**To:** Design
**Subject:** Kick-off, patrol drone for the regional fire services

The fire services need a fixed-wing surveillance drone that takes off and lands vertically. Their stations have a yard or a meadow, but no runway. We expect to build 40 a year.

**Mission**
- Payload is 2 kg, camera included. The standard turret is fixed: 0.9 kg, 120 mm in diameter, 207 mm high, hung from four M4 threads on an 84 mm square.
- It patrols for 30 minutes at no more than 25 m/s, plus 3 minutes of hover per flight.
- Take-off mass is 20 kg.
- Static lift is at least 1.7 times the loaded weight, for gusts.
- It takes 3 g in flight and 3 g on landing.

**Size and handling**
- Span is at most 3.6 m.
- Taken apart, it travels in a van bay 2.6 m long and 1.3 m wide. Two people rig it with hand keys in 15 minutes.
- Everything but the landing gear clears grass 100 mm high.

**Environment and safety**
- It flies in light rain. Parked in the sun, its outside reaches 70 °C.
- The stations' chargers are for 44.4 V packs, so the supply is 44.4 V.
- A person outside the aircraft must be able to isolate every motor.
- Losing one battery must not take away control or radio.

**Cost and maker**
- Aim for 12,000 euros per aircraft without the camera, and 6,000 euros for all tooling together.
- The maker is a small workshop for light structures in wood, plastic and metal. It has no room or staff for laminating composites.

---

**What the mission asks for**

The aim is 20 kg, but a first tally with wiring and full payload comes nearer 25 kg. I size every load at 25 kg, or 245 N. Lift must then reach 1.7 × 245 = 417 N.

A pure multirotor is the simplest answer. At 25 kg it would draw about 80 A at 44.4 V, or 3.6 kW. Thirty minutes of that is 1.8 kWh, some 8 kg of good lithium-ion cells. A wing is needed.

**Four rotors to climb, one to cruise**

Tilting the front rotors would save the rear propulsion unit, whose motor, propeller and controller weigh 330 + 55 + 73 = 458 g. It would add two tilting joints, each carrying full rotor thrust, and the change to forward flight would hang on both. I take four fixed lift rotors and a pusher; the only moving joints in propulsion are motor bearings.

The lift rotors stand on two booms 520 mm from the centre line. With 24-inch propellers, the front tips pass about √(410² + 127²) − 305 = 124 mm from the pod's nose in plan. The booms also carry the tail. A tailplane at boom height would lie in the pusher's wash, so leaning fins raise it to 755 mm, above the pusher disc's top at 616 mm.

**Lift and cruise power**

Each lift rotor gives 120 N at 6,000 rpm; four give 480 N, or 1.96 times 245 N. Full thrust takes about 3.5 N m, the motor's peak. Torque follows thrust. With the balance point at 30% of the chord, each rear rotor hovers at 65 N: 3.5 × 65/120 = 1.9 N m, all that is rated, so the motors' heating over 3 minutes must be measured before release. The pusher has 1.9 N m rated and 3 N m peak.

One battery for both jobs loses. Four lift motors at 56 A draw 224 A, while the lithium-ion pack gives 90 A. Lithium-polymer gives the current but holds 140 Wh/kg against 222. So 6.5 Ah of it lifts, and a 2.7 kg, 13.5 Ah lithium-ion pack cruises. At 80% discharge the first hovers for 6.5 × 0.8/80 h = 3.9 minutes.

A single lift pack would drop the aircraft if it failed in the hover. So two share the work, each of 44.4 V, 3.25 Ah and 1.03 kg, and a coupler plugs into both. At 45 C one alone gives 146 A for seconds, and 100 A steadily through its fuse; the hover takes 80 A. If one fails halfway through the 3 minutes of hover, each has given 1.0 Ah, and the other lasts (2.6 − 1.0)/80 h = 72 s more to 80% discharge; at the end of the 3 minutes it lasts 27 s. The autopilot sees the rail's voltage drop and is set to land at once. Each pack has its own 100 A fuse, and a protection board that cuts inward current above 10 A, so that a failed pack can't drain its neighbour.

Both rails feed a common flight bus through diodes. Each rail passes an arming plug in the belly, and pulling the two plugs isolates all five motors.

**A wing that comes apart**

The span is 3.2 m and the area 1.16 m². With a lift coefficient of 1.4, 25 kg stalls at √(2 × 211/(1.225 × 1.4)) = 15.7 m/s, so I cruise at 21 m/s. Stretching the panels to 3.6 m would lower the stall by about 5%, but raise the bending at their roots by a quarter.

Each outer panel slides 205 mm onto a square aluminium joiner, 25 × 1.5 mm. At 3 g a panel lifts 232 N about 0.50 m out, or 116 N m. That puts about 115 MPa in the joiner, where 6061-T6 yields near 240. Past the sleeve, spruce caps of 20 × 5 mm take over at about 16 MPa.

The main spar is a 28 × 1.3 mm square tube. At full thrust a boom lifts 240 N, 457 mm outside the pod's rib: 110 N m and roughly 100 MPa. Cruise at 3 g is harder. The panel's 232 N act 0.95 m outside that rib and the centre wing adds 27 N m, while the weight of a boom, at least 3 kg with motors and half the tail, takes back 40 N m. That leaves 208 N m, or about 187 MPa against 240.

Laminated skins would be lighter, but the maker can't make them. Birch plywood of 0.8 mm, with its grain at 45°, carries torsion well and bends in one direction, so each panel is drawn with straight lines from root to tip. Cedar nose strips take the tight curve that plywood can't.

**Booms that hold their controllers**

A round 56 mm tube is easier to buy, but a controller 35 × 19 mm doesn't fit in its lower half beneath the motor's screws. An oval of 56 × 72 mm with a 1.2 mm wall holds it. At the front saddle, 120 N × 832 mm gives 26 MPa in the plain tube; the lead openings between the saddles raise the nominal stress there, but it stays below 40 MPa. Even three times that, at an opening's edge, is below the 170 or so at which 6063-T6 yields.

Each motor needs a notch in the boom's top. Two aluminium rails and a 3 mm motor plate close the tube again. The controller lies between the rails, bedded in silicone, so its heat passes into metal.

**A pod without expensive moulds**

Injection moulds for a 1.4 m pod would swallow the tooling budget many times over. Belly, deck and hatch are vacuum-formed from ASA with a 1.2 mm wall and 3° of draft. Plywood frames carry the loads. Shapes that bend both ways, such as fins, fairings and cowl, are sintered in PA12 and need no tooling at 40 aircraft a year.

ASA grows more than aluminium. From 20 to 70 °C, each end of a 638 mm longeron would slip 319 × 72×10⁻⁶ × 50 = 1.1 mm against a free belly. An elastic glue bed 1.1 mm thick takes that up; a thin hard line could not.

**Controls, camera and compass**

Five standard servos move the surfaces through parallelogram linkages. Full dynamic pressure at 25 m/s on the elevator gives 383 × 0.828 × 0.056 × 0.028 = 0.50 N m, against 0.7 rated and 2 peak. The hinges are aramid strips, with no pins to wear.

The turret hangs on four wire-rope isolators of 2 N/mm. With 0.9 kg that is 15 Hz, and with 2 kg it is 10 Hz, far below the rotors' 70 Hz in hover.

The compass wants 150 mm from power leads. In the centre wing only 171 mm remain between the leads and the trailing edge, too little for a 60 mm receiver as well. It goes near the left wing tip, over a metre from any rotor's motor.

**Landing gear**

Two aluminium hoops act as leaf springs, 6 mm thick, 50 mm wide at the keel and 24 mm at the legs. With the balance point at 30% of the chord, the rear hoop takes 354/480 = 74% of the weight. At 3 g each of its legs carries 271 N on a 252 mm lever, from the skid to the edge of the clamp: 68 N m and 228 MPa, or up to 262 beside the bolt holes. 7075-T6 yields near 500.

**Leads, assembly and service**

Leads run through the rib windows into the booms, and part at keyed plugs wherever the aircraft comes apart. The pod's frame is built outside with its boards and pusher, then bonded into the belly. Hoops, cowl, avionics, camera and deck follow, then wing, booms, tail and panels.

For transport, two M5 bolts free the panels with their joiners and four M4 screws free the tail; six small plugs part. The hatch hooks in at the nose and has four captive screws. Both power boards come out through the deck once the wing is off.

**Check against the brief**

- Payload 2 kg: counted in the loads, but only the 0.9 kg turret has a mount; one for the other 1.1 kg isn't in the model yet. The isolators are to be tested at full load.
- Take-off mass 20 kg: missed. I estimate 22.8 kg as equipped, and about 25 kg with wiring and full payload. This is the price of plywood and aluminium instead of laminate. I know no cheap way to save 5 kg, so the fire services must say before release whether they can work with 25 kg.
- Static lift: met by the rotors' rating. The rear pair reaches 240 N first, so balanced lift is 240 × 1,608/846 = 456 N, or 1.86 times 245 N against 1.7, but only for seconds at a time, since the left arming plug carries more than 110 A for 10 s at most. The packs' voltage under that load is to be measured.
- Cruise speed: 21 m/s planned, to be tested.
- Endurance: to be tested. With a lift-to-drag ratio of 10 and 60% drive efficiency, cruise takes 860 W, plus some 40 W for the avionics, so 80% of 599 Wh lasts 32 minutes.
- Hover: 3.9 minutes by estimate, to be tested.
- 3 g in flight and on landing: to be tested. Joiners, booms and hoops have margin by these sums, and the main spar has the least, about 1.3 to yield. At its bolt holes 149 N m gives some 155 MPa, and over twice that at their edges, past yield, so they need a doubler. They, the bonds, plywood frames and wing bolts are to be proof-loaded.
- Span: met, 3.2 m against 3.6.
- Van: met for 2.6 × 1.3 m. The largest unit is 2.29 m long with propellers parked, and 1.14 m wide; panels and tail travel above it.
- Rigging in 15 minutes: to be tested.
- Grass: met; the turret clears the ground by 130 mm, still over 120 once isolators and hoops settle, against 100.
- Rain and 70 °C: to be tested. The booms drain and the controllers are potted, but the motors are open, and so is a slot over the elevator's servo, which needs a cap. How hot the packs get in the parked pod must be measured; lithium cells bear about 60 °C.
- 44.4 V and isolation: met by the circuit, with 12 × 3.7 V per pack and a plug in each rail.
- A lost battery: met in cruise, where either rail keeps autopilot, servos and radio alive. Not yet shown in the hover: one lift pack gives 100 A steadily where 80 A are needed, but it leaves 72 s to land from mid-hover and 27 s at the end. That is little in hand for gusts. Landing on one pack within 27 s is to be tested; if it fails, the packs must grow. The coupler, the left arming plug and the lift board still serve both lift packs, and must be doubled or proved first.
- Cost: not costed. Formed sheet, stock tube, laser-cut plywood and sintered parts serve it, but parts and tooling need quotes before release.

Weak spots remain. The rear wing bolts leave only 1.7 mm of rib on each side of their holes; the rib must be made thicker if the proof load marks it. The booms' thin walls dent easily, and the nose strips have thin lips. The lips along the pod's seams need a load test. Several screw lengths differ little and can be confused, so they must be bagged by step.

design.py (build123d, millimetres) builds the pieces and their assembly, and ends with product, the parts list, where each made piece names the folder of its shop programs. Its other words: bodies: what moves as one, the first standing still; joins: how the copies of a body hold; joints: a tree, each at 0 in the pose drawn; loops: pins that close a linkage; cables: drawn only; order: each copy with the way it comes from, and how far; show: about six seconds of the product at work; yearly: how many are made in a year; spec: the ratings, loads, sizes and flows of such a product; drives: what moves each axis; tools: tool points with their payload; balances: it walks, flies, swims or balances. Part 1 of 4:

FILE: design.py
"""Twin-boom quadplane: four lift rotors, a pusher, five control surfaces and a camera turret.

x runs to the right wing tip, y forward, z up. Of a pair, copy 1 is the right one.
"""

import math
from bisect import bisect
from functools import cache
from itertools import accumulate, pairwise

from build123d import *
from build123d.topology import SkipClean


SIDES = (1, -1)
BOND = 0.15  # glue line
SEAM = 0.3  # gap between neighbouring shells
CLEAR = {3: 3.4, 4: 4.5, 5: 5.5, 6: 6.6}  # clearance holes
PITCH = {3: 0.5, 4: 0.7, 5: 0.8, 6: 1}  # coarse threads
RIB_THREAD, HUB_THREAD = 14, 10  # depths of blind threads
WASHER_T = 1  # of a wide M4 washer
LEAD_IN = 0.6  # chamfer of a bore that slides over a tube
EDGE_BREAK = 0.5  # on turned pieces

# Wing. A section is drawn in u, forward from the trailing edge, and v, up from the flat underside.
SPAN = 3200
WING_Z, WING_TE, ROOT_CHORD = 469, -370, 415
TIP_TE, TIP_CHORD, TIP_CAP = -286, 260, 14
SEAM_X, DIHEDRAL = 516, 2
EDGE = 1.3  # thickness of every trailing edge
SKIN = 0.8
NOSE_V, NOSE_RISE = 0.95, 0.04  # the nose lies at v = NOSE_V + NOSE_RISE * chord
NOSE_DEPTH, EDGE_STRIP = 11, (6, 16)  # the skins lap on a nose strip, and on a wedge from u to u, which close each shell
UPPER_END, LOWER_END, TAIL_END = 0.9, 0.75, 0.8  # how far the skins follow their curves toward the nose
CROWN = ((0.992, 0.12), (0.7, 0.218))  # handles of the upper curve, in chords
CHIN = ((0.78, 0), (0.92, 0), (0.9995, 0.012))  # start and handles of the lower curve, in chords
SPAR_Y, SPAR_Z, SPAR, SPAR_WALL, SPAR_R = -75, 498, 28, 1.3, 3  # square tube
JOINER, JOINER_WALL, JOINER_R, ENGAGED = 25, 1.5, 2, 205
PLUG_LENGTH, PLUG_NOSE, PLUG_CHAMFER = 12, 4, 1.5  # a tapped plug ends the joiner on each side, and leads it in
JOINER_BOLT, SLEEVE_LENGTH = ENGAGED - PLUG_NOSE - PLUG_LENGTH / 2, 220
REAR_U, REAR_V, REAR_D, REAR_WALL = 100, 14, 10, 0.9  # rear spar tube
DOWEL, DOWEL_LENGTH, DOWEL_OUT = 8, 60, 14
PLY, THICK_PLY, BULK_PLY = 3, 4, 6
HARD_RIB, HARD_RIB_END, POD_RIB_X, BOOM_RIB_X = 10, 318, 63, 478
CENTRE_RIB_X = (140, 250, 365, SEAM_X - PLY / 2)
PANEL_RIB_X = (SEAM_X + SEAM + THICK_PLY / 2, 720, 906, 1185, 1390, SPAN / 2 - TIP_CAP - PLY / 2)
RIB_TAIL, RIB_RIM = EDGE_STRIP[1] + BOND, 5  # where a rib ends, and the rim round its windows
PAD, PAD_RAMP = 21, 3  # the hard ribs come through the lower skin, so that screws clamp metal only
RIB_WINDOWS = [(*ends, RIB_RIM) for ends in ((152, 222), (227, 274), (316, 356), (361, 392))]  # from u, to u and rim
HARD_WINDOWS = ((68, 91, 4.5), (108, 124, 4.5), (146, 158, 5), (164, 222, 7), (229, 275, 7))
CAP_WIDTH, CAP_DEPTH = 20, 5
WEB_Y = SPAR_Y - SPAR / 2 - BOND - PLY / 2
CAP_Y = WEB_Y - PLY / 2 - BOND - CAP_WIDTH / 2
WING_BOLT_U, BOLT_SEAT_V, BUSH_D, BUSH_HOLE, BUSH_HIGH = 48, 11, 12, 13, 6
SADDLE_Y, SADDLE_PITCH = (SPAR_Y, -235), 11
DUCT_Y, DUCT_LENGTH, DUCT_WIDTH, DUCT_X = -182, 64, 14, 503  # cable slot from wing to boom
WING_WINDOW = (92, 74)  # for the leads from the pod
PITOT_AT = (330, -125)

# Tail. u runs forward from the trailing edge, v across from the middle plane.
TAIL_TE, TAIL_CHORD, TAIL_Z, LEAN, CORNER_R = -1496, 256, 755, 18, 20
TAIL_SLOPE, TAIL_SHOULDER = 5, 180  # the flanks are flat as far as the shoulder
TAIL_SPAR_U, TAIL_SPAR_D, TAIL_SPAR_WALL = 196, 16, 0.8
TAIL_RIB_X, TAIL_STRIP = (50, 220), 5
TAIL_DUCT_U, TAIL_DUCT = 104, (22, 10)
TAIL_SLOT_U, TAIL_SLOT = 136, (16, 46)  # opening over the elevator servo
FIN_WALL, FIN_ROOT, FIN_BAYS, FIN_SPIGOT = 1.2, 8, (105, 205, 312), 20  # ribs along the fin
RUDDER_FOOT, RUDDER_HEAD, RUDDER_RAKE, RUDDER_SERVO = 36, 333, 10, 260

# Control surfaces. At each hinge X runs along it, Y forward along the hinged skin, Z into the surface.
FLAP, HINGE_GAP = 56, 0.25  # skin and surface each end so far from the hinge line
AILERON_LENGTH, AILERON_DEPTH = 684, 15
ELEVATOR_LENGTH, ELEVATOR_RAKE = 828, 35
AILERON_RANGE, ELEVATOR_RANGE, RUDDER_RANGE = (-20, 20), (-25, 20), (-25, 25)  # negative closes the gap
STRIP_WIDTH, STRIP_T = 18, 0.1  # hinge strip: aramid cloth of 60 g/m2 on the bias, wetted out with epoxy; a band 1 wide over the gap is not bonded down
SERVO_Y, SERVO_Z, EAR_X, ARM, ARM_X, ARM_T = 80, 10.2, 4.5, 22, 18, 3
SERVO_BODY, SERVO_AXIS, SERVO_UP, SERVO_DOWN = (40, 20), 10, 10, 26.5  # standard servo case
EAR_LENGTH, EAR_T, EAR_PITCH = 54, 2.5, (48, 10)  # standard servo ears
BAY_Y, BAY, BAY_COVER, COVER_T, BAY_SCREWS = 90, (50, 58), (70, 66), 2, (60, 46)
HORN_TAB, HORN_DEPTH = (11, 39), (7, 2.6)  # front and rear end of its tab, behind the hinge
ROD_LENGTH = 55

# Booms. Rows of a round body: y, half width, bottom, widest line, top, fullness below and above (2 is an ellipse).
BOOM_X, BOOM_Z, BOOM_W, BOOM_H = 520, 420, 28, 36
BOOM_WALL = 1.2
BOOM_FRONT, BOOM_REAR, STATION_Y = 832, -1215, (767, -841)
PLATE_D, PLATE_T, PLATE_HOLES, PLATE_HOLE_D = 100, 3, 33, 18
PLATE_SCREWS = (44, 76)
RAIL_HIGH, RAIL_GAP = 10, 0.1  # two bonded rails bridge each notch; with the motor's plate they close the tube again
FRONT_RAIL, REAR_RAIL = (84, 40), (170, 144)  # length, and pitch of the screws through the boom's wall
SADDLE_T, SADDLE_RIM, SADDLE_EAR = 20, 3, 8
TUBE_PLAY, SADDLE_PIN, PIN_HOLE = 0.35, (3, 6), 3.05  # room on each side for the oval tube's tolerance; a pin sets each saddle
PIN_X, PASTE_GROOVE = BOOM_W + SADDLE_RIM - 0.2, (5, 0.5)  # a flat starts the pin's drill; radius and depth of the groove that spreads the epoxy behind it
MOUTH_Y, MOUTH_D, MOUTH_DEPTH = (-162, -192), 25, 7  # the leads enter under the wing's duct, square to the wall
CONE_WALL, NOSE_SPIGOT, TAIL_SPIGOT, CONE_SCREWS = 1.4, 12, 66, (14, 44)
INSERT_HOLE, INSERT_LENGTH = 5.6, 8.1  # standard M4 heat-set insert
SPIGOT_WALL, SHELF, SHELF_Z = 2.3, (14, 1.5), -10  # the shelf carries the plugs of the tail
NOSE_ROWS = ((0, 28, -36, 0, 36, 2, 2), (25, 25, -32, 0, 32, 2, 2), (55, 16, -20, 1, 21, 2, 2), (68, 9, -10, 1, 12, 2, 2), (73, 3, -2, 1, 5, 2, 2))
CONE_ROWS = (
    (-312, 4, 6, 11, 16, 2, 2), (-300, 11, -2, 10, 23, 2, 2), (-245, 18, -15, 7, 29, 2, 2),
    (-165, 24, -27, 3, 34, 2, 2), (-65, 28, -35, 0, 36, 2, 2), (0, 28, -36, 0, 36, 2, 2))
FAIRING_WALL, FAIRING_RIB = 1.5, 2.5
FAIRING_ROWS = (  # y, rise over the boom, fullness
    (-490, 0, 2), (-445, 2, 2.2), (-405, 7, 3), (-370, 10.5, 4.5), (-300, 10.5, 5), (-50, 10.5, 5),
    (0, 11, 4.5), (50, 18.5, 3.2), (90, 13, 2.6), (130, 4, 2.2), (175, 0, 2))

MOTOR_D, MOTOR_H, MOTOR_BASE, MOTOR_PCD, BELL_PCD, PILOT = 70, 34, 6, 30, 32, 8
HUB_D, HUB_FLANGE, HUB_FLANGE_T, PROP_PCD, PROP_PILOT = 25, 40, 4, 18, 6
HUB_PILOT, HUB_PILOT_LENGTH, HUB_RECESS, HUB_ROOT = PROP_PILOT - 0.04, 5, 8, 0.5
LIFT_HUB, PUSHER_HUB, PROP_T, PROP_WASHER = 35, 72, 10, 2
LIFT_PROP, PUSHER_PROP = (24, 8), (18, 12)  # diameter and pitch in inches
THRUST = 120  # newtons from each lift rotor at 6000 rpm; the four lift twice the take-off weight
ESC, ESC_Z, ESC_HOLES = (35, 77, 19), -14.3, 30
PUSHER_REACH, PUSHER_Z = 141, 37  # from the firewall to the motor's base
MOUNT_T, MOUNT_R, MOUNT_FACE, LEG_W, FOOT = 2, 2, 33, 44, (11, 7)  # the pusher's folded mount; a foot reaches so far to each side of its screws
SIDE_FOOT_X, LOWER_FOOT_Z, FOOT_PITCH, BACKING, ESC_ON_LEG = 101, -80, 28, (42, 12, 6), 80

# Pod. Heights count from the line where belly and deck meet.
POD_Z, POD_HALF, POD_WALL, POD_DRAFT, KEEL = 350, 130, 1.2, 3, -102
COWL_Y, COWL_WALL, COWL_MOUTH = -365, 1.4, 60
POD_ROWS = (
    (COWL_Y + SEAM, 120, -101, 0, 123, 3.3, 5), (-280, 128, -104, 0, 127, 3.3, 5), (-210, POD_HALF, -104, 0, 136, 3.3, 4.5),
    (-50, POD_HALF, -104, 0, 172, 3.3, 3.2), (0, POD_HALF, -104, 0, 168, 3.3, 3), (45, POD_HALF, -104, 0, 154, 3.3, 2.9),
    (110, POD_HALF, -104, 0, 129, 3.3, 2.7), (190, POD_HALF, -104, 0, 114, 3.3, 2.6), (270, POD_HALF, -104, 0, 114, 3.3, 2.5),
    (430, POD_HALF, -104, 0, 129, 3.2, 2.3), (520, 127, -101, 0, 135, 2.9, 2.2), (620, 114, -94, 0, 125, 2.5, 2.1),
    (700, 90, -77, 0, 98, 2.3, 2), (750, 60, -52, 0, 64, 2, 2), (775, 32, -28, 0, 34, 2, 2), (784, 6, -5, 0, 6, 2, 2))
COWL_ROWS = ((-577, 35, 1, PUSHER_Z, 73, 2.1, 2.1), (-562, 53, -34, 30, 87, 2.6, 2.8), (-525, 76, -71, 18, 103, 3, 3.8), (-460, 101, -93, 7, 115, 3.2, 4.6), (COWL_Y, *POD_ROWS[0][1:]))
COWL_EXIT, COWL_EXIT_AT = (64, 36), (-522, -68)
COWL_OPENING, COWL_PAD = (184, 195), 4
SCOOP, SCOOP_AT, SCOOP_R, SCOOP_TURN = (70, 18), (-372, -113), 51, 60  # cooling air for the pusher's controller and motor
CLEAT, CLEAT_X, CLEAT_Z, CLEAT_HOLE = (5, 22, 14), 106, (-42, 70), 10  # outer face and heights of the cowl's cleats
HATCH_Y = WING_TE + ROOT_CHORD + SEAM
HOOP_Y = (275, -205)
WING_FRAME_Y, BAY_FRAME_Y, NOSE_FRAME_Y = -52, 425, 600
FIREWALL_WINDOW, FIREWALL_WINDOW_Z, FLOOR_TAB = (136, 112), 16, 40
SILL, FLOOR_HALF, FLOOR_SHOULDER, STRINGER_X = -65, 100, 4, 92  # the floor's shoulders set the wing's frame and the one behind it
LONGERON_Z, LONGERON_T, LONGERON_LEAN = (-8, 17), 2.2, 4.4  # it backs the seam
ELASTIC_BOND, BED_Z = 1.1, (-7, -1)  # a channel in the longeron holds a bed of elastic glue, on which the belly can grow in the sun; its dry rims set the thickness
LIP_Z, LIP_T, LIP_LAP, LIP_FRONT = (-8, 9), 1.6, 12, 779  # lips back the other seams
CATCH_BAR, CATCH_AT, TONGUE, HATCH_SLIDE = (5, 12), (748, 12), (24, 4), 10  # the hatch slides aft to hook its nose under a bar
HATCH_SCREW_Y, HATCH_SCREW_Z, HATCH_HOLE, CLINCH_HOLE = (100, 380), 10, 5.5, 5.4  # the holes let the hatch grow in the sun
ANGLE, ANGLE_T, ANGLE_LENGTH, ANGLE_BOLT = (50, 30), 8, 22, 20  # stock angle for lugs and brackets
DECK_WINDOW, DECK_WINDOW_Y = (154, 306), -206.5  # both boards come out through it

# Landing gear
HOOP_HALF, HOOP_R, HOOP_W, HOOP_FOOT = 291, 190, 24, 30
HOOP_WAIST, HOOP_TAPER = 50, (45, 190)  # a leaf spring of even stress: it widens toward the keel, between these x
HOOP_T = 6
HOOP_PITCH, NUT_PLATE, NUT_FOOT, NUT_WEB, NUT_PROUD = 40, (90, 37), 9, 3, 1  # an angle on each hoop's frame comes through the belly
FRAME_SCREWS = (64, 23)  # their pitch, and their height on the angle
SKID_D, SKID_WALL, SKID_Y, SHOE_D, SHOE_TANG, SHOE_TOP = 20, 1, (-350, 420), 26, 6, 46
SHOE_BOLT_Z, SHOE_PITCH = 38, 12
SKID_X = HOOP_HALF + (HOOP_T + SHOE_TANG) / 2

# Equipment
PACK_Y, PACK_LENGTH, PACK_HIGH, LIFT_PACK, CRUISE_PACK = 250, 200, 80, 60, 92  # LIFT_PACK is the width of both lift packs together; the cruise pack holds 4 x 9 cells of size 21700, upright
PACK_PAD, PAD_SQUEEZE = 5, 1.5  # foam on the stops takes up the packs' tolerance
STRAP_Y, STRAP_W, STRAP_T, BATTEN = (PACK_Y - 60, PACK_Y + 60), 25, 1.5, (12, 15)
PACKS_HALF = (LIFT_PACK + CRUISE_PACK) / 2
PACK_X = (LIFT_PACK / 2 - PACKS_HALF, PACKS_HALF - CRUISE_PACK / 2)
PACK_PLUG_Z, PACK_PLUG_OUT = 47, 14
ARMING_X, ARMING_Y, ARMING_HIGH = 26, 85, 15
RANGER_Y, RANGER = -15, (42, 16, 16)
CAMERA_Y, CAMERA_D, CAMERA_Z, CAMERA_HOLE, DAMPER, DAMPER_PITCH = 515, 120, 190, 142, 22, 84
CAMERA_BASE, CAMERA_CHEEK = 68, 38
BOARD_T, BOARD_INSET = 2.4, 5
LIFT_BOARD, LIFT_BOARD_Y = (110, 90), -135
CRUISE_BOARD, CRUISE_BOARD_Y = (120, 100), -260
LIFT_INLET, LIFT_OUTLETS, SENSE_SOCKET = (0, 33), ((12, -28), (-12, -28), (36, -28), (-36, -28)), (38, 30)
BACKUP_SOCKET = (-37, 34)
CRUISE_INLET, CRUISE_OUTLET = (0, 39), (0, -39)
SERVO_SOCKETS = [(50, 30 - 13 * k) for k in range(5)]
BOARD_SOCKETS = {"autopilot": (35, 12), "servo supply": (35, -20), "regulator": (-20, -40), "camera": (-40, 42), "radio": (-26, 42), "pusher": (35, -36), "backup": (22, 42)}
XT60, QS8 = (16, 8, 22, 7.2, 4.5), (34, 17, 36, 16, 8.2)  # mated pair: width, depth, height, pitch of the poles and their holes
XT90 = (21, 10, 30, 11, 6)  # on the cruise pack, so that neither pack takes the other's lead
LEAD_PLUG = (10, 24, 6)  # mated pair in a servo's lead
BOOM_PLUG = (30, 18, 12)  # mated pair for a rotor's power and signal and for one servo of the tail
AUTOPILOT, AUTOPILOT_Y = (85, 45, 18), 15
RADIO, REGULATOR, SIDE_BOX_AT = (32, 64, 14), (30, 60, 16), (80, -135)
RECEIVER_D, RECEIVER_H, RECEIVER_SOCKET = 60, 16, (2, 10, 6)
RECEIVER_X, RECEIVER_Y, RECEIVER_LANE_Y = 1490, -162, -132  # in the left panel's last bay, where no motor, pack or power lead is near its compass
RECEIVER_BAY, RECEIVER_COVER, RECEIVER_COLLAR = 66, 92, 8  # diameters of opening and cover, and the height of the cover's collar
RECEIVER_FRAME_T, RECEIVER_BOSS = 2.4, (7, 8.5)
RECEIVER_PCD, RECEIVER_SCREW_TURNS, RECEIVER_HOLES = 82, (50, 180, 310), (2.6, 1.7)  # uneven, so that the cover fits one way only; clearance and pilot holes

# Rod ends and board posts as sold
ROD_END_FEMALE_D = 3  # bore in the ball (H7)
ROD_END_FEMALE_TH = 3  # thread
ROD_END_FEMALE_B = 6  # ball width
ROD_END_FEMALE_C = 4.5  # eye width
ROD_END_FEMALE_HEAD = 12  # eye diameter
ROD_END_FEMALE_BALL = 7.94  # ball diameter
ROD_END_FEMALE_H = 21  # ball's centre to the end of the shank
ROD_END_FEMALE_TL = 10  # thread length
ROD_END_FEMALE_NECK = 6.5  # shank diameter
ROD_END_FEMALE_AF = 7  # hexagon across flats
ROD_END_FEMALE_HEX = 3  # hexagon length
HEXAGON_STANDOFF_M = 3  # thread, major diameter
HEXAGON_STANDOFF_L = 8  # length
HEXAGON_STANDOFF_AF = 5.5  # width across flats
HEXAGON_STANDOFF_DEPTH = 4.0  # thread depth from each end; half of L where it runs right through

# Worked out from the sizes above
FLOOR_Z = POD_Z + SILL + PLY
SEAT_Z = WING_Z - POD_Z  # the wing's underside, above the pod's seam
CAMERA_PLATE_Z = POD_Z + LIP_Z[1] + BOND
CORNER_X = BOOM_X - (TAIL_Z - BOOM_Z) * math.tan(math.radians(LEAN))
CORNER_CUT = CORNER_R * math.tan(math.radians(90 - LEAN) / 2)
FIN_LENGTH = (TAIL_Z - BOOM_Z) / math.cos(math.radians(LEAN)) - CORNER_CUT
TAILPLANE_HALF = CORNER_X - CORNER_CUT
TAIL_SKIN_HALF = TAILPLANE_HALF - SEAM
ON_BASE = (Align.CENTER, Align.CENTER, Align.MIN)
FROM_TOP = (Align.CENTER, Align.CENTER, Align.MAX)


# ---------------------------------------------------------------- frames and features

def tan(degrees):
    return math.tan(math.radians(degrees))


def at(origin, z_dir, x_dir=None):
    return Plane(origin=origin, x_dir=x_dir, z_dir=z_dir).location


def mirrored(plane):
    """The same frame on the left side; X still runs toward the right tip."""
    flip = lambda v: Vector(-v.X, v.Y, v.Z)
    return Plane(flip(plane.origin), -flip(plane.x_dir), flip(plane.z_dir))


def grid(width, length):
    return [(i * width / 2, j * length / 2) for i in SIDES for j in SIDES]


def bolt_circle(diameter, start=45):
    return [(diameter / 2 * math.cos(math.radians(a)), diameter / 2 * math.sin(math.radians(a))) for a in range(start, 360, 90)]


def tapped(d, depth):
    """A blind thread from z = 0 downward, with three pitches of core hole and the drill's point below it."""
    core, drilled = (d - PITCH[d]) / 2, depth + 3 * PITCH[d]
    corners = [(0, 0), (d / 2, 0), (d / 2, -depth), (core, -depth), (core, -drilled), (0, -drilled - core * tan(31))]
    return Solid.revolve(Face(Wire.make_polygon([(r, 0, z) for r, z in corners])), 360, Axis.Z)


def half_of(shape, plane, keep):
    """The largest solid on one side of a plane."""
    parts = shape.split(plane, keep)
    return max((s for part in (parts if isinstance(parts, list) else [parts]) for s in part.solids()), key=lambda s: s.volume)


# ---------------------------------------------------------------- round bodies

def arch(y, half, mid, high, power, draft):
    """Half an outline across Y, from the widest line over the top (or under the bottom) and back to it."""
    lean = min(tan(draft) * abs(high), 0.6 * half)
    turns = [k * math.pi / 200 for k in range(201)]
    rise = [abs(math.sin(t)) ** (2 / power) if 0 < k < 200 else 0 for k, t in enumerate(turns)]
    fine = [((half - lean * r) * math.copysign(abs(math.cos(t)) ** (2 / power), math.cos(t)), mid + high * r) for t, r in zip(turns, rise)]
    run = [0, *accumulate(math.dist(a, b) for a, b in zip(fine, fine[1:]))]
    points = [fine[0]]
    for k in range(1, 16):
        i = bisect(run, s := run[-1] * k / 16) - 1
        points.append([a + (b - a) * (s - run[i]) / (run[i + 1] - run[i]) for a, b in zip(fine[i], fine[i + 1])])
    ways = [Vector(-lean, 0, way * high).normalized() * (run[-1] / 16) for way in SIDES]
    return Edge.make_spline([Vector(x, y, z) for x, z in (*points, fine[-1])], ways, parameters=list(range(17)), scale=False)


def ring(row, draft=0):
    y, half, bottom, mid, top, below, above = row
    return Wire([arch(y, half, mid, top - mid, above, draft), arch(y, half, mid, bottom - mid, below, draft)])


def faired(rows, count):
    """Rows at even steps, on curves that pass through the given ones and never overshoot them."""
    steps = [math.hypot(b[0] - a[0], max(abs(v - u) for u, v in zip(a[1:5], b[1:5]))) for a, b in zip(rows, rows[1:])]
    rates = [[(v - u) / h for u, v in zip(a, b)] for a, b, h in zip(rows, rows[1:], steps)]
    slopes = [rates[0], *([2 * p * q / (p + q) if p * q > 0 else 0 for p, q in zip(a, b)] for a, b in zip(rates, rates[1:])), rates[-1]]
    out = []
    for i in range(count):
        s, k = i * sum(steps) / (count - 1), 0
        while k < len(steps) - 1 and s > steps[k]:
            s, k = s - steps[k], k + 1
        t, h = s / steps[k], steps[k]
        out.append([(1 + 2 * t) * (1 - t) ** 2 * a + t * (1 - t) ** 2 * h * p + t * t * (3 - 2 * t) * b + t * t * (t - 1) * h * q
                    for a, b, p, q in zip(rows[k], rows[k + 1], slopes[k], slopes[k + 1])])
    return out


def inward(rows, wall, open_end):
    """The rows of the room inside a wall. It runs past the open end: -1 the rear, 1 the front, 0 both."""
    out = []
    for k, row in enumerate(rows):
        before, after = rows[max(k - 1, 0)], rows[min(k + 1, len(rows) - 1)]
        slope = [(b - a) / (after[0] - before[0]) for a, b in zip(before, after)]
        end = -1 if k == 0 else 1 if k == len(rows) - 1 else None
        shift = wall * slope[1] / math.hypot(1, slope[1]) if end is None else end * (0.5 if open_end in (0, end) else -wall)
        out.append([v + rate * shift + way * wall * math.hypot(1, rate) for v, rate, way in zip(row, slope, (0, -1, 1, 0, -1, 0, 0))])
    return out


def hull(rows, draft=0):
    return Solid.make_loft([ring(row, draft) for row in rows])


# ---------------------------------------------------------------- wing sections

def centre_station(x):
    """Where a section stands: x, y of the trailing edge, z of the underside, and its chord."""
    return x, WING_TE, WING_Z, ROOT_CHORD


def panel_station(x):
    f = (x - SEAM_X) / (SPAN / 2 - SEAM_X)
    return x, WING_TE + f * (TIP_TE - WING_TE), WING_Z + (x - SEAM_X) * tan(DIHEDRAL), ROOT_CHORD + f * (TIP_CHORD - ROOT_CHORD)


def station_plane(station):
    return Plane(station[:3], (0, 1, 0), (1, 0, 0))


def wing_curves(chord, inset):
    """The upper and the lower curve of a section, each as four control points from its rear end to the nose."""
    nose = (chord - inset, NOSE_V + NOSE_RISE * chord)
    (a, b), (c, d) = [(u * chord, NOSE_V + v * chord) for u, v in CROWN]
    tail = ((2.05 * inset - EDGE) * c / (d - EDGE), inset) if inset > 0 else (inset, EDGE - inset)
    upper = [tail, (c + 0.3 * inset, d - 1.1 * inset), (a - 1.2 * inset, b - 1.3 * inset), nose]
    lower = [(u * chord - back * inset, v * chord + up * inset) for (u, v), back, up in zip(CHIN, (0, 0.3, 1), (1, 1, 1.1))] + [nose]
    return upper, lower


def wing_face(chord, inset=0):
    upper, lower = wing_curves(chord, inset)
    flat = [upper[0], lower[0]] if inset > 0 else [upper[0], (inset, inset), lower[0]]
    return Face(Wire([Edge.make_bezier(*upper[::-1]), *Wire.make_polygon(flat, close=False).edges(), Edge.make_bezier(*lower)]))


def wing_heights(chord, u, inset):
    """v of the lower and the upper face at u."""
    cut = wing_face(chord, inset).intersect(Edge.make_line((u, -chord), (u, chord)))
    return sorted(v.Y for v in cut.vertices())


def skin_edges(outside, inside, end, rear=None):
    """The outer and the inner edges of a skin, from the rear to the nose strip. rear: where a flat begins, outside and inside."""
    outer, inner = Edge.make_bezier(*outside), Edge.make_bezier(*inside)
    tip = sum((Vector(p) * math.comb(3, k) * end ** k * (1 - end) ** (3 - k) for k, p in enumerate(outside)), Vector())
    outer = outer.trim(0 if rear else outer.closest_points(inner @ 0)[0], tip)
    inner = inner.trim(0, inner.closest_points(tip)[0])
    return [[Edge.make_line(rear[k], curve @ 0), curve] if rear else [curve] for k, curve in enumerate((outer, inner))]


def wing_skin_edges(chord, side):
    """Of the upper (1) or the lower (-1) skin."""
    curves = [wing_curves(chord, inset)[side < 0] for inset in (0, SKIN)]
    return skin_edges(*curves, UPPER_END) if side > 0 else skin_edges(*curves, LOWER_END, [(0, 0), (0, SKIN)])


def skin_section(outer, inner):
    return Face(Wire([*outer, Edge.make_line(outer[-1] @ 1, inner[-1] @ 1), *inner[::-1], Edge.make_line(inner[0] @ 0, outer[0] @ 0)]))


def nose_section(outside, inside, chord, low, high):
    """A nose strip shows between the heights where the two skins end, and is rebated for them."""
    with BuildSketch() as nose:
        add(outside)
        with Locations((chord, low + BOND)):
            Rectangle(4 * NOSE_DEPTH, high - low - 2 * BOND, align=(Align.CENTER, Align.MIN), mode=Mode.INTERSECT)
        add(inside)
        with Locations((chord, 0)):
            Rectangle(2 * NOSE_DEPTH, chord, mode=Mode.INTERSECT)
    return nose.face()


def wing_nose(chord):
    ends = [(wing_skin_edges(chord, side)[1][-1] @ 1).Y for side in (-1, 1)]
    return nose_section(wing_face(chord), wing_face(chord, SKIN + BOND), chord, *ends)


def along_wing(section, station, x0, x1):
    """A straight loft between two stations of a section that follows from the chord."""
    return Solid.make_loft([station_plane(s) * section(s[3]).outer_wire() for s in (station(x0), station(x1))], ruled=True)


def nose_back(station, x0, x1):
    """The back of a nose strip: X runs along it, Z forward."""
    root, tip = (station_plane(s).from_local_coords((s[3] - NOSE_DEPTH, NOSE_V + NOSE_RISE * s[3])) for s in (station(x0), station(x1)))
    return Plane((root + tip) / 2, tip - root, Vector(0, 0, 1).cross(tip - root))


def underside(station, x, forward=0):
    """The flat underside of the wing; X runs along the trailing edge, or so far in front of it."""
    origin, beyond = (Vector(*station(k)[:3]) for k in (x, x + 100))
    flat = Plane(origin, beyond - origin, (beyond - origin).cross(Vector(0, 1, 0)))
    return flat.shift_origin(flat.from_local_coords((0, forward, 0)))


# ---------------------------------------------------------------- tail sections

def tail_half(u, inset=0):
    return EDGE / 2 + u * tan(TAIL_SLOPE) - inset / math.cos(math.radians(TAIL_SLOPE))


def tail_curve(inset):
    """Control points from the shoulder to the nose."""
    handle = (TAIL_SHOULDER + TAIL_CHORD) / 2 + 1.2 * inset
    return [(TAIL_SHOULDER, tail_half(TAIL_SHOULDER, inset)), (handle, tail_half(handle, inset)), (TAIL_CHORD - 0.7 - inset, 12 - 1.5 * inset), (TAIL_CHORD - inset, 0)]


def tail_skin_edges():
    return skin_edges(tail_curve(0), tail_curve(SKIN), TAIL_END, [(FLAP + HINGE_GAP, tail_half(FLAP + HINGE_GAP, inset)) for inset in (0, SKIN)])


def tail_face(inset=0, rear=FLAP + HINGE_GAP):
    upper = tail_curve(inset)
    lower = [(u, -v) for u, v in upper]
    flanks = Wire.make_polygon([upper[0], (rear, tail_half(rear, inset)), (rear, -tail_half(rear, inset)), lower[0]], close=False)
    return Face(Wire([Edge.make_bezier(*upper[::-1]), *flanks.edges(), Edge.make_bezier(*lower)]))


def tail_hinge(section):
    """The hinge on the flank at -v of a section plane (X is u, Y is v, Z runs along the span)."""
    forward = section.x_dir - section.y_dir * tan(TAIL_SLOPE)
    return Plane(section.from_local_coords((FLAP, -tail_half(FLAP), 0)), section.z_dir, section.z_dir.cross(forward))


CENTRE_BASE, PANEL_BASE = underside(centre_station, 0), underside(panel_station, SEAM_X)
AILERON_HINGE = underside(panel_station, (SPAN - AILERON_LENGTH) / 2, FLAP)
TAIL_SECTION = Plane((0, TAIL_TE, TAIL_Z), (0, 1, 0), (1, 0, 0))
FIN_SECTION = Plane((BOOM_X, TAIL_TE, BOOM_Z), (0, 1, 0), (tan(LEAN), 0, -1))  # of the right fin: Z runs down it
RUDDER_HINGE = tail_hinge(FIN_SECTION.offset(-RUDDER_SERVO))
HINGES = (AILERON_HINGE, mirrored(AILERON_HINGE), tail_hinge(TAIL_SECTION), RUDDER_HINGE, mirrored(RUDDER_HINGE))


# ---------------------------------------------------------------- centre wing

def wing_skin(station, x0, x1, base, side):
    """The upper (1) or lower (-1) skin between two stations, in the frame of the underside."""
    return base.to_local_coords(along_wing(lambda chord: skin_section(*wing_skin_edges(chord, side)), station, x0, x1))


def make_centre_upper_skin():
    with BuildPart() as skin:
        add(wing_skin(centre_station, -SEAM_X, SEAM_X, CENTRE_BASE, 1))
        with Locations([(s * POD_RIB_X, WING_BOLT_U, 0) for s in SIDES]):
            Cylinder(BUSH_HOLE / 2, 60, mode=Mode.SUBTRACT)
    return skin.part


PAD_U = (*(y - WING_TE for y in SADDLE_Y), WING_BOLT_U)


def make_centre_lower_skin():
    holes = [(*PITOT_AT, 8), *((s * (SEAM_X - JOINER_BOLT), SPAR_Y, 12) for s in SIDES)]
    with BuildPart() as skin:
        add(wing_skin(centre_station, -SEAM_X, SEAM_X, CENTRE_BASE, -1))
        with BuildSketch():
            for x, y, d in holes:
                with Locations((x, y - WING_TE)):
                    Circle(d / 2)
            with Locations((0, DUCT_Y - WING_TE)):
                RectangleRounded(*WING_WINDOW, 10)
                with GridLocations(2 * DUCT_X, 0, 2, 1):
                    SlotOverall(DUCT_LENGTH, DUCT_WIDTH, rotation=90)
            with Locations([(s * x, u) for s in SIDES for x in (POD_RIB_X, BOOM_RIB_X) for u in PAD_U]):  # these set the hard ribs along the spar
                RectangleRounded(HARD_RIB + 2 * BOND, PAD + 2 * PAD_RAMP + 2, 1)
        extrude(amount=SKIN, mode=Mode.SUBTRACT)
    return skin.part


CENTRE_NOSE = nose_back(centre_station, -SEAM_X, SEAM_X)


def make_centre_nose():
    with BuildPart() as nose:
        add(CENTRE_NOSE.to_local_coords(along_wing(wing_nose, centre_station, -SEAM_X, SEAM_X)))
    return nose.part


def wedge_section(chord):
    (low0, high0), (low1, high1) = (wing_heights(chord, u, SKIN + BOND) for u in EDGE_STRIP)
    return list(zip((*EDGE_STRIP, *EDGE_STRIP[::-1]), (low0, low1, high1, high0)))


def bevelled_strip(section, length):
    with BuildPart() as strip:
        with BuildSketch(Plane.YZ):
            Polygon(*section, align=None)
        extrude(amount=length / 2, both=True)
    return strip.part


CENTRE_WEDGE = (wedge_section(ROOT_CHORD), 2 * SEAM_X)


def make_centre_wedge():
    return bevelled_strip(*CENTRE_WEDGE)


def square_tube(size, wall, radius, length):
    with BuildPart() as tube:
        with BuildSketch(Plane.YZ):
            RectangleRounded(size, size, radius)
            RectangleRounded(size - 2 * wall, size - 2 * wall, radius - wall, mode=Mode.SUBTRACT)
        extrude(amount=length / 2, both=True)
    return tube.part


def round_tube(d, wall, length):
    with BuildPart() as tube:
        with BuildSketch(Plane.YZ):
            Circle(d / 2)
            Circle(d / 2 - wall, mode=Mode.SUBTRACT)
        extrude(amount=length / 2, both=True)
    return tube.part


def bolted_tube(size, wall, radius, length, bolts):
    with BuildPart() as tube:
        add(square_tube(size, wall, radius, length))
        with Locations([(x, 0, -size / 2) for x in bolts]):
            Cylinder(CLEAR[5] / 2, size / 2, mode=Mode.SUBTRACT)
    return tube.part


MAIN_SPAR = (SPAR, SPAR_WALL, SPAR_R, 2 * SEAM_X, [s * (SEAM_X - JOINER_BOLT) for s in SIDES])
SLEEVE = (SPAR, SPAR_WALL, SPAR_R, SLEEVE_LENGTH, [JOINER_BOLT - SEAM - SLEEVE_LENGTH / 2])
JOINER_TUBE = (JOINER, JOINER_WALL, JOINER_R, 2 * (ENGAGED - PLUG_NOSE), [s * JOINER_BOLT for s in SIDES])


def make_main_spar():
    return bolted_tube(*MAIN_SPAR)


def make_sleeve():
    return bolted_tube(*SLEEVE)


def make_joiner():
    return bolted_tube(*JOINER_TUBE)


PLUG_SIZE = JOINER - 2 * JOINER_WALL - BOND


def make_joiner_nut():  # its shoulder is z = 0
    with BuildPart() as nut:
        with BuildSketch():
            RectangleRounded(JOINER, JOINER, JOINER_R + 1)
        extrude(amount=-PLUG_NOSE)
        chamfer(nut.edges().group_by(Axis.Z)[0], PLUG_CHAMFER)
        with BuildSketch():
            RectangleRounded(PLUG_SIZE, PLUG_SIZE, JOINER_R)
        extrude(amount=PLUG_LENGTH)
        with Locations(at((0, 0, PLUG_LENGTH / 2), (1, 0, 0))):
            Hole(2.5)
    return nut.part


def make_rear_spar():
    return round_tube(REAR_D, REAR_WALL, 2 * SEAM_X)


def rib_window(chord, u0, u1, rim):
    (low0, high0), (low1, high1) = (wing_heights(chord, u, SKIN + rim) for u in (u0, u1))
    with BuildSketch() as window:
        Polygon((u0, low0), (u1, low1), (u1, high1), (u0, high0), align=None)
        fillet(window.vertices(), 4)
    return window.sketch


def rib_blank(outline, rear, front):
    """What lies of a section between two values of u."""
    with BuildSketch() as blank:
        add(outline)
        with Locations((rear, 0)):
            Rectangle(front - rear, ROOT_CHORD, align=(Align.MIN, Align.CENTER), mode=Mode.INTERSECT)
    return blank.sketch


def centre_rib_outline(windows, front):
    with BuildSketch() as outline:
        add(rib_blank(wing_face(ROOT_CHORD, SKIN + BOND), RIB_TAIL, front))
        with Locations((SPAR_Y - WING_TE, SPAR_Z - WING_Z)):
            RectangleRounded(SPAR + 2 * BOND, SPAR + 2 * BOND, SPAR_R, mode=Mode.SUBTRACT)
        with Locations((REAR_U, REAR_V)):
            Circle(REAR_D / 2 + 0.1, mode=Mode.SUBTRACT)
        for window in windows:
            add(rib_window(ROOT_CHORD, *window), mode=Mode.SUBTRACT)
    return outline.sketch


def make_centre_rib():
    with BuildPart() as rib:
        extrude(centre_rib_outline(RIB_WINDOWS, ROOT_CHORD - NOSE_DEPTH - BOND), PLY, dir=(0, 0, 1))
    return rib.part


RIB_TAPS = [[(u + k * SADDLE_PITCH / 2, 0, HARD_RIB / 2) for k in SIDES] for u in PAD_U[:2]]


def make_hard_rib():  # takes the screws of the pod or of a boom
    with BuildPart() as rib:
        extrude(centre_rib_outline(HARD_WINDOWS, HARD_RIB_END), HARD_RIB, dir=(0, 0, 1))
        with BuildSketch():
            with Locations([(u, 0) for u in PAD_U]):
                Polygon((-PAD / 2, 0), (PAD / 2, 0), (PAD / 2 + PAD_RAMP, SKIN + BOND), (-PAD / 2 - PAD_RAMP, SKIN + BOND), align=None)
        extrude(amount=HARD_RIB)
        with BuildSketch():
            with Locations((WING_BOLT_U - 2, BOLT_SEAT_V + 10)):
                RectangleRounded(BUSH_D + 12, 20, 3)  # seat of the bolt's bush
        extrude(amount=HARD_RIB, mode=Mode.SUBTRACT)
        with Locations(at((WING_BOLT_U, 0, HARD_RIB / 2), (0, 1, 0))):
            Hole(CLEAR[6] / 2)
        front, rear = ([at(hole, (0, -1, 0)) for hole in pair] for pair in RIB_TAPS)
        with Locations(front):
            Hole(2.5, SPAR_Z - WING_Z)
        with Locations(rear):
            add(tapped(5, RIB_THREAD), mode=Mode.SUBTRACT)
    return rib.part


def make_bolt_bush():
    with BuildPart() as bush:
        Cylinder(BUSH_D / 2, BUSH_HIGH, align=ON_BASE)
        chamfer(bush.edges().filter_by(GeomType.CIRCLE), EDGE_BREAK)
        Hole(CLEAR[6] / 2)
    return bush.part


def stock_angle():
    """The long leg runs along y and the short one along z; it is fitted upside down."""
    (long, short), t = ANGLE, ANGLE_T
    with BuildPart() as angle:
        with BuildSketch(Plane.YZ):
            Polygon((0, 0), (long, 0), (long, t), (t, t), (t, short), (0, short), align=None)
        extrude(amount=ANGLE_LENGTH / 2, both=True)
    return angle.part


LUG_Y = WING_FRAME_Y - BULK_PLY / 2
LUG_HOLES = [LUG_Y - SPAR_Y + k * SADDLE_PITCH / 2 for k in SIDES]
BRACKET_Y = COWL_Y + BULK_PLY
BRACKET_HOLE, BRACKET_PITCH = WING_TE + WING_BOLT_U - BRACKET_Y, 12


def make_wing_lug():
    with BuildPart() as lug:
        add(stock_angle())
        with Locations([(0, y, 0) for y in LUG_HOLES]):
            Hole(CLEAR[5] / 2)
        with Locations(at((0, 0, ANGLE_BOLT), (0, 1, 0))):
            Hole(3)
    return lug.part


def make_wing_bracket():
    with BuildPart() as bracket:
        add(stock_angle())
        with Locations((0, BRACKET_HOLE, 0)):
            Hole(3)
        with Locations([at((k * BRACKET_PITCH / 2, 0, ANGLE_BOLT), (0, 1, 0)) for k in SIDES]):
            Hole(2)
    return bracket.part


# ---------------------------------------------------------------- outer panels

PANEL_ROOT, PANEL_END = SEAM_X + SEAM, SPAN / 2 - TIP_CAP
WEB_ENDS = (PANEL_ROOT + THICK_PLY + BOND, PANEL_END - PLY - BOND)
PANEL_HINGE = PANEL_BASE.to_local_coords(AILERON_HINGE.origin)
WEDGE_ENDS = (2, PANEL_HINGE.X - AILERON_LENGTH / 2 - 3)  # along the trailing edge, from the root to the aileron


def panel_skin(side):
    with BuildPart() as skin:
        add(wing_skin(panel_station, PANEL_ROOT, PANEL_END, PANEL_BASE, side))
        with BuildSketch():  # cut-out for the aileron
            with Locations((WEDGE_ENDS[1], FLAP + HINGE_GAP)):
                RectangleRounded(AILERON_LENGTH + 50, 2 * FLAP, 2, align=(Align.MIN, Align.MAX))
        extrude(amount=50, both=True, mode=Mode.SUBTRACT)
    return skin.part


def bay_opening():
    """What a skin loses at a servo"""
    with BuildSketch() as opening:
        with Locations((0, BAY_Y)):
            RectangleRounded(*BAY, 4)
            with GridLocations(*BAY_SCREWS, 2, 2):
                Circle(1.3)
    return opening.sketch


@cache
def make_right_upper_skin():
    return panel_skin(1)


@cache
def make_right_lower_skin():
    bolt = PANEL_BASE.to_local_coords(Vector(SEAM_X + JOINER_BOLT, SPAR_Y, panel_station(SEAM_X + JOINER_BOLT)[2]))
    with BuildPart() as skin:
        add(panel_skin(-1))
        extrude(Pos(PANEL_HINGE) * bay_opening(), 2 * SKIN, both=True, mode=Mode.SUBTRACT)
        with Locations(bolt):
            Cylinder(6, 6, mode=Mode.SUBTRACT)
    return skin.part


def make_left_upper_skin():
    return mirror(make_right_upper_skin(), Plane.YZ)


RECEIVER_SEAT = Pos(-RECEIVER_X, RECEIVER_Y, panel_station(RECEIVER_X)[2]) * Rot(0, DIHEDRAL, 0)  # on the underside: X inboard, Y forward
RECEIVER_SCREWS = [Rot(0, 0, turn) * Pos(RECEIVER_PCD / 2, 0) for turn in RECEIVER_SCREW_TURNS]


def make_left_lower_skin():
    with BuildPart() as skin:
        add(make_right_lower_skin().mirror(Plane.YZ))
        with BuildSketch(Plane(mirrored(PANEL_BASE).location.inverse() * RECEIVER_SEAT)):
            Circle(RECEIVER_BAY / 2)
            with Locations(RECEIVER_SCREWS):
                Circle(RECEIVER_BOSS[0] / 2 + SEAM)
        extrude(amount=2 * SKIN, both=True, mode=Mode.SUBTRACT)
    return skin.part


def make_receiver_frame():  # bonded on the skin with epoxy; its bosses come through the skin and set it
    with BuildPart() as frame:
        with Locations(RECEIVER_SCREWS):
            Cylinder(RECEIVER_BOSS[0] / 2, RECEIVER_BOSS[1], align=ON_BASE)
        chamfer(frame.edges().group_by(Axis.Z)[0], SEAM)
        with BuildSketch(Plane.XY.offset(SKIN + BOND)):
            Circle(RECEIVER_COVER / 2)
            Circle(RECEIVER_BAY / 2, mode=Mode.SUBTRACT)
        extrude(amount=RECEIVER_FRAME_T)
        with Locations(RECEIVER_SCREWS):
            Hole(RECEIVER_HOLES[1] / 2)
    return frame.part


def make_receiver_cover():  # its collar centres it in the frame and the receiver on it; the notch takes the receiver's socket
    with BuildPart() as cover:
        with BuildSketch():
            Circle(RECEIVER_COVER / 2)
            with Locations(RECEIVER_SCREWS):
                Circle(RECEIVER_HOLES[0] / 2, mode=Mode.SUBTRACT)
        extrude(amount=-COVER_T)
        with BuildSketch():
            Circle(RECEIVER_BAY / 2 - SEAM)
            Circle(RECEIVER_D / 2 + SEAM, mode=Mode.SUBTRACT)
            Rectangle(RECEIVER_BAY, RECEIVER_SOCKET[1] + 2 * SEAM, align=(Align.MIN, Align.CENTER), mode=Mode.SUBTRACT)
        extrude(amount=RECEIVER_COLLAR)
        chamfer(cover.edges().group_by(Axis.Z)[-1], LEAD_IN)
    return cover.part


PANEL_NOSE = nose_back(panel_station, PANEL_ROOT, PANEL_END)


@cache
def make_right_nose():
    with BuildPart() as nose:
        add(PANEL_NOSE.to_local_coords(along_wing(wing_nose, panel_station, PANEL_ROOT, PANEL_END)))
    return nose.part


def make_left_nose():
    return mirror(make_right_nose(), Plane.YZ)


PANEL_WEDGE = (wedge_section(panel_station(PANEL_RIB_X[2])[3]), round(WEDGE_ENDS[1] - WEDGE_ENDS[0]))


def make_panel_wedge():
    return bevelled_strip(*PANEL_WEDGE)


def room_at(x, y, inset=SKIN + BOND):
    """z of the lower and the upper skin's inside in the right panel."""
    _, te, z, chord = panel_station(x)
    return [z + v for v in wing_heights(chord, y - te, inset)]


@cache
def cap_line(side):
    """The middle of a spar cap at its two ends; side 1 is the upper one."""
    if side < 0:
        return [Vector(x, CAP_Y, room_at(x, CAP_Y)[0] + CAP_DEPTH / 2) for x in WEB_ENDS]
    return [Vector(x, CAP_Y, min(room_at(x, CAP_Y + k * CAP_WIDTH / 2)[1] for k in SIDES) - CAP_DEPTH / 2) for x in WEB_ENDS]


def cap_plane(side):
    root, tip = cap_line(side)
    return Plane((root + tip) / 2, tip - root, (tip - root).cross(Vector(0, 1, 0)))


def make_spar_cap():
    with BuildPart() as cap:
        Box(round(WEB_ENDS[1] - WEB_ENDS[0]) - 1, CAP_WIDTH, CAP_DEPTH)
    return cap.part


def make_main_web():  # X along the span from the seam, Y up from the underside; slotted for the ribs
    ends = [(x - SEAM_X, [z - WING_Z for z in room_at(x, WEB_Y + PLY / 2)]) for x in WEB_ENDS]
    with BuildPart() as web:
        with BuildSketch():
            Polygon(*[(x, low) for x, (low, _) in ends], *[(x, high) for x, (_, high) in ends[::-1]], align=None)
            with Locations([(x - SEAM_X, sum(room_at(x, WEB_Y)) / 2 - WING_Z) for x in PANEL_RIB_X[1:-1]]):
                Rectangle(PLY + 2 * BOND, 60, align=(Align.CENTER, Align.MIN), mode=Mode.SUBTRACT)
        extrude(amount=PLY)
    return web.part


def make_aileron_web():  # closes the wing in front of the aileron
    reach = [(x - HINGES[0].origin.X) / HINGES[0].x_dir.X for x in (PANEL_RIB_X[2] + PLY / 2 + 1.1, WEB_ENDS[1] + 0.1)]
    highs = [room_at(p.X, p.Y)[1] - p.Z for p in (HINGES[0].from_local_coords((x, HINGE_GAP, 0)) for x in reach)]
    with BuildPart() as web:
        with BuildSketch():
            Polygon(*[(x, SKIN + BOND) for x in reach], *list(zip(reach, highs))[::-1], align=None)
        extrude(amount=PLY)
    return web.part

def panel_rib(k):
    x, te, z, chord = panel_station(PANEL_RIB_X[k])
    inner, closed, spar = 0 < k < len(PANEL_RIB_X) - 1, k == len(PANEL_RIB_X) - 1, SPAR_Y - te
    rear = RIB_TAIL + 0.2 if k < 3 else FLAP + HINGE_GAP + 0.4 + (0 if closed else PLY + BOND)
    with BuildPart() as rib:
        with BuildSketch():
            add(rib_blank(wing_face(chord, SKIN + BOND + 0.05), rear, chord - NOSE_DEPTH - BOND - 0.1))
            if k < 2:
                with Locations((spar, SPAR_Z - z)):
                    Rectangle(SPAR + 2 * BOND, SPAR + 2 * BOND, mode=Mode.SUBTRACT)
            if k == 0:
                with Locations((WING_TE + REAR_U - te, WING_Z + REAR_V - z)):
                    Circle(DOWEL / 2 + BOND, mode=Mode.SUBTRACT)
            if inner:
                with Locations((WEB_Y - te, sum(room_at(x, WEB_Y)) / 2 - z + BOND)):
                    Rectangle(PLY + 4 * BOND, 60, align=(Align.CENTER, Align.MAX), mode=Mode.SUBTRACT)
                for side in SIDES:
                    root, tip = cap_line(side)
                    middle = root.Z + (tip.Z - root.Z) * (x - root.X) / (tip.X - root.X) - z
                    with Locations((CAP_Y - te, middle + side * CAP_DEPTH / 2)):
                        Rectangle(CAP_WIDTH + 4 * BOND, 2 * CAP_DEPTH + 2 * BOND, mode=Mode.SUBTRACT)
            add(rib_window(chord, REAR_U + 12 if k == 0 else 85, spar - 48, RIB_RIM + 1), mode=Mode.SUBTRACT)
            add(rib_window(chord, spar + (22 if k < 2 else 0), chord - 28, RIB_RIM + 1), mode=Mode.SUBTRACT)
        extrude(amount=THICK_PLY if k == 0 else PLY)
    return rib.part


def make_root_rib():
    return panel_rib(0)


def make_sleeve_rib():
    return panel_rib(1)


def make_aileron_rib():
    return panel_rib(2)


def make_servo_rib():
    return panel_rib(3)


def make_outer_rib():
    return panel_rib(4)


def make_tip_rib():
    return panel_rib(5)


@cache
def make_right_tip():  # X is u, Y is v, Z runs outward
    chord = panel_station(PANEL_END)[3]
    nose, squeeze = NOSE_V + NOSE_RISE * chord, ((0, 1, 1), (0.5, 0.99, 0.88), (0.85, 0.972, 0.6), (1, 0.95, 0.25))
    with BuildPart() as tip:
        loft([wing_face(chord).transform_geometry(Matrix([[a, 0, 0, 0], [0, b, 0, (1 - b) * nose], [0, 0, 1, f * (TIP_CAP - BOND)]])) for f, a, b in squeeze])
        Box(2 * (FLAP + HINGE_GAP + 1.5), 100, 100, mode=Mode.SUBTRACT)
        extrude(rib_window(chord, FLAP + 8, chord - 30, 3), TIP_CAP / 2, dir=(0, 0, 1), mode=Mode.SUBTRACT)  # lightened
    return tip.part


def make_left_tip():
    return mirror(make_right_tip(), Plane.XY)


# ---------------------------------------------------------------- control surfaces

def flap_section(depth, closing):
    """Y, Z corners of a surface whose nose is bevelled for its swing."""
    return [(-HINGE_GAP, 0), (-HINGE_GAP - depth * tan(closing + 1), depth), (-FLAP, EDGE), (-FLAP, 0)]


AILERON_SECTION = flap_section(AILERON_DEPTH, -AILERON_RANGE[0])
TAIL_FLAP_SECTION = flap_section(10, TAIL_SLOPE - RUDDER_RANGE[0])
RUDDER_ENDS = (RUDDER_SERVO - RUDDER_HEAD, RUDDER_SERVO - RUDDER_FOOT)  # along the right hinge, which points down
AILERON = (AILERON_SECTION, (-AILERON_LENGTH / 2, AILERON_LENGTH / 2), (0, 0))
ELEVATOR = (TAIL_FLAP_SECTION, (-ELEVATOR_LENGTH / 2, ELEVATOR_LENGTH / 2), (ELEVATOR_RAKE, ELEVATOR_RAKE))
RIGHT_RUDDER = (TAIL_FLAP_SECTION, RUDDER_ENDS, (RUDDER_RAKE, 0))
LEFT_RUDDER = (TAIL_FLAP_SECTION, (-RUDDER_ENDS[1], -RUDDER_ENDS[0]), (0, RUDDER_RAKE))
HORN_SLOT = (HORN_TAB[1] - HORN_TAB[0] + 2, ARM_T + 0.2)  # between its centres, and across


def horn_slot_floor(section):
    """It lies parallel to the face opposite the hinge, and just clears the rear of the horn's tab."""
    back = (Vector(0, *section[1]) - Vector(0, *section[2])).normalized()
    rear = Vector(ARM_X + ARM_T / 2, -HORN_TAB[1], HORN_DEPTH[1] + BOND)
    return Plane(rear + back * (HORN_SLOT[0] / 2 - 1.2), (1, 0, 0), Vector(1, 0, 0).cross(back))


def flap(section, ends, rakes):
    """A length of the section with raked ends, slotted for its horn."""
    with BuildPart() as surface:
        with BuildSketch(Plane.YZ.offset(ends[0])):
            Polygon(*section, align=None)
        extrude(amount=ends[1] - ends[0], dir=(1, 0, 0))
        for x, rake, way in zip(ends, rakes, SIDES):
            if rake:
                split(bisect_by=Plane((x, 0, 0), z_dir=(way, tan(rake), 0)))
        with BuildSketch(horn_slot_floor(section)):
            SlotCenterToCenter(*HORN_SLOT, rotation=90)
        extrude(amount=-AILERON_DEPTH, mode=Mode.SUBTRACT)
    return surface.part


def make_aileron():
    return flap(*AILERON)


def make_elevator():
    return flap(*ELEVATOR)


def make_right_rudder():
    return flap(*RIGHT_RUDDER)


def make_left_rudder():
    return flap(*LEFT_RUDDER)


def hinge_strip(length):
    with BuildPart() as strip:
        Box(length, STRIP_WIDTH, STRIP_T, align=ON_BASE)
    return strip.part


def make_aileron_hinge():
    return hinge_strip(AILERON_LENGTH - 44)


def make_elevator_hinge():
    return hinge_strip(ELEVATOR_LENGTH - 68)


def make_rudder_hinge():
    return hinge_strip(RUDDER_HEAD - RUDDER_FOOT - 17)


HORN_PIN, ARM_PIN = (0, -STRIP_T / 2 - ARM), (SERVO_Y, SERVO_Z - ARM)  # Y, Z: with the two axes, a parallelogram


def make_horn():  # X is the hinge's Y, Y its Z
    (front, rear), (y, z) = HORN_TAB, HORN_PIN
    with BuildPart() as horn:
        with BuildSketch():
            Polygon((-front, HORN_DEPTH[0]), (-rear, HORN_DEPTH[1]), (-rear, -3), (y - 3, z - 3.5), (y + 3.7, z + 2.7), (-front, -3), align=None)
            with Locations(HORN_PIN):
                Circle(5)
        extrude(amount=ARM_T, dir=(0, 0, 1))
        with Locations(HORN_PIN):
            Hole(1.5)
    return horn.part


EAR_HOLES = [(BAY_Y + y, SERVO_Z + z) for y, z in grid(*EAR_PITCH)]


def make_servo_cover():  # carries the servo by its ears
    with BuildPart() as cover:
        with BuildSketch():
            with Locations((0, BAY_Y)):
                RectangleRounded(*BAY_COVER, 5)
                with GridLocations(*BAY_SCREWS, 2, 2):
                    Circle(1.3, mode=Mode.SUBTRACT)
            with Locations((ARM_X + ARM_T / 2, SERVO_Y)):
                SlotOverall(28, ARM_T + 2, rotation=90, mode=Mode.SUBTRACT)
        extrude(amount=-COVER_T)
        with Locations([(EAR_X - 5, BAY_Y + k * (SERVO_BODY[0] / 2 + 4.25), 0) for k in SIDES]):
            Box(10, 8, SERVO_BODY[1] - 1, align=ON_BASE)
        with Locations([at((EAR_X, y, z), (1, 0, 0)) for y, z in EAR_HOLES]):
            Hole(1.1, 10)
    return cover.part


def bay_frame(base):
    """The frame behind a servo bay, from Z = base; the cover's screws cut their threads in it"""
    with BuildPart() as frame:
        with BuildSketch(Plane.XY.offset(base)):
            with Locations((0, BAY_Y)):
                RectangleRounded(*BAY_COVER, 5)
                RectangleRounded(*BAY, 4, mode=Mode.SUBTRACT)
        extrude(amount=2.4)
        with Locations([(x, BAY_Y + y, base) for x, y in grid(*BAY_SCREWS)]):
            Cylinder(3.5, 7.5, align=ON_BASE)
            Hole(0.85)
    return frame.part


def make_bay_frame():
    return bay_frame(0)


# ---------------------------------------------------------------- tail

def tailplane_skin():
    """X along the span, Y forward from the trailing edge, Z away from the middle plane."""
    with BuildPart() as skin:
        extrude(Plane.YZ.offset(-TAIL_SKIN_HALF) * skin_section(*tail_skin_edges()), 2 * TAIL_SKIN_HALF, dir=(1, 0, 0))
    return skin.part


def tail_nose():
    end = (tail_skin_edges()[1][-1] @ 1).Y
    return nose_section(tail_face(), tail_face(SKIN + BOND), TAIL_CHORD, -end, end)


def make_tail_nose():  # X runs along its back, Z forward
    with BuildPart() as nose:
        extrude(Plane((-TAIL_SKIN_HALF, 0, NOSE_DEPTH - TAIL_CHORD), (0, 0, 1), (1, 0, 0)) * tail_nose(), 2 * TAIL_SKIN_HALF, dir=(1, 0, 0))
    return nose.part


def make_tail_upper_skin():
    with BuildPart() as skin:
        add(tailplane_skin())
        with BuildSketch():
            with Locations((0, TAIL_SLOT_U)):
                RectangleRounded(*TAIL_SLOT, 3.5)
        extrude(amount=30, mode=Mode.SUBTRACT)
    return skin.part


def make_tail_lower_skin():
    foreshortened = math.cos(math.radians(TAIL_SLOPE))
    with BuildPart() as skin:
        add(tailplane_skin())
        extrude(Pos(0, FLAP - BAY_Y * (1 - foreshortened)) * bay_opening(), 30, mode=Mode.SUBTRACT)
    return skin.part


def make_tail_spar():
    return round_tube(TAIL_SPAR_D, TAIL_SPAR_WALL, 2 * round(TAILPLANE_HALF - 3))


STRIP_U = (FLAP + HINGE_GAP, FLAP + HINGE_GAP + TAIL_STRIP)
STRIP_SECTION = [(u, k * tail_half(u, SKIN + BOND)) for u, k in zip((*STRIP_U, *STRIP_U[::-1]), (-1, -1, 1, 1))]
STRIP_HALF = round(TAILPLANE_HALF - FIN_SPIGOT - 1)


def make_tail_strip():  # closes the tailplane in front of the elevator
    return bevelled_strip(STRIP_SECTION, 2 * STRIP_HALF)


TAIL_RIB_END = TAIL_CHORD - NOSE_DEPTH - BOND


def make_tail_rib():
    with BuildPart() as rib:
        with BuildSketch():
            add(rib_blank(tail_face(SKIN + BOND), STRIP_U[1] + BOND, TAIL_RIB_END))
            with Locations((TAIL_SPAR_U, 0)):
                Circle(TAIL_SPAR_D / 2 + 0.1, mode=Mode.SUBTRACT)
            with Locations((TAIL_DUCT_U, 0)):
                SlotOverall(*TAIL_DUCT, mode=Mode.SUBTRACT)
            with Locations((152, 0)):
                SlotOverall(48, 15, mode=Mode.SUBTRACT)
        extrude(amount=PLY)
    return rib.part


def fin_cells(wall, web=1.6):
    """The two rooms of a fin, in front of its web and behind it"""
    with BuildSketch() as cells:
        add(tail_face(wall, FLAP + HINGE_GAP + 2 * wall))
        with Locations((TAIL_SPAR_U, 0)):
            Rectangle(web, 60, mode=Mode.SUBTRACT)
    return cells.sketch
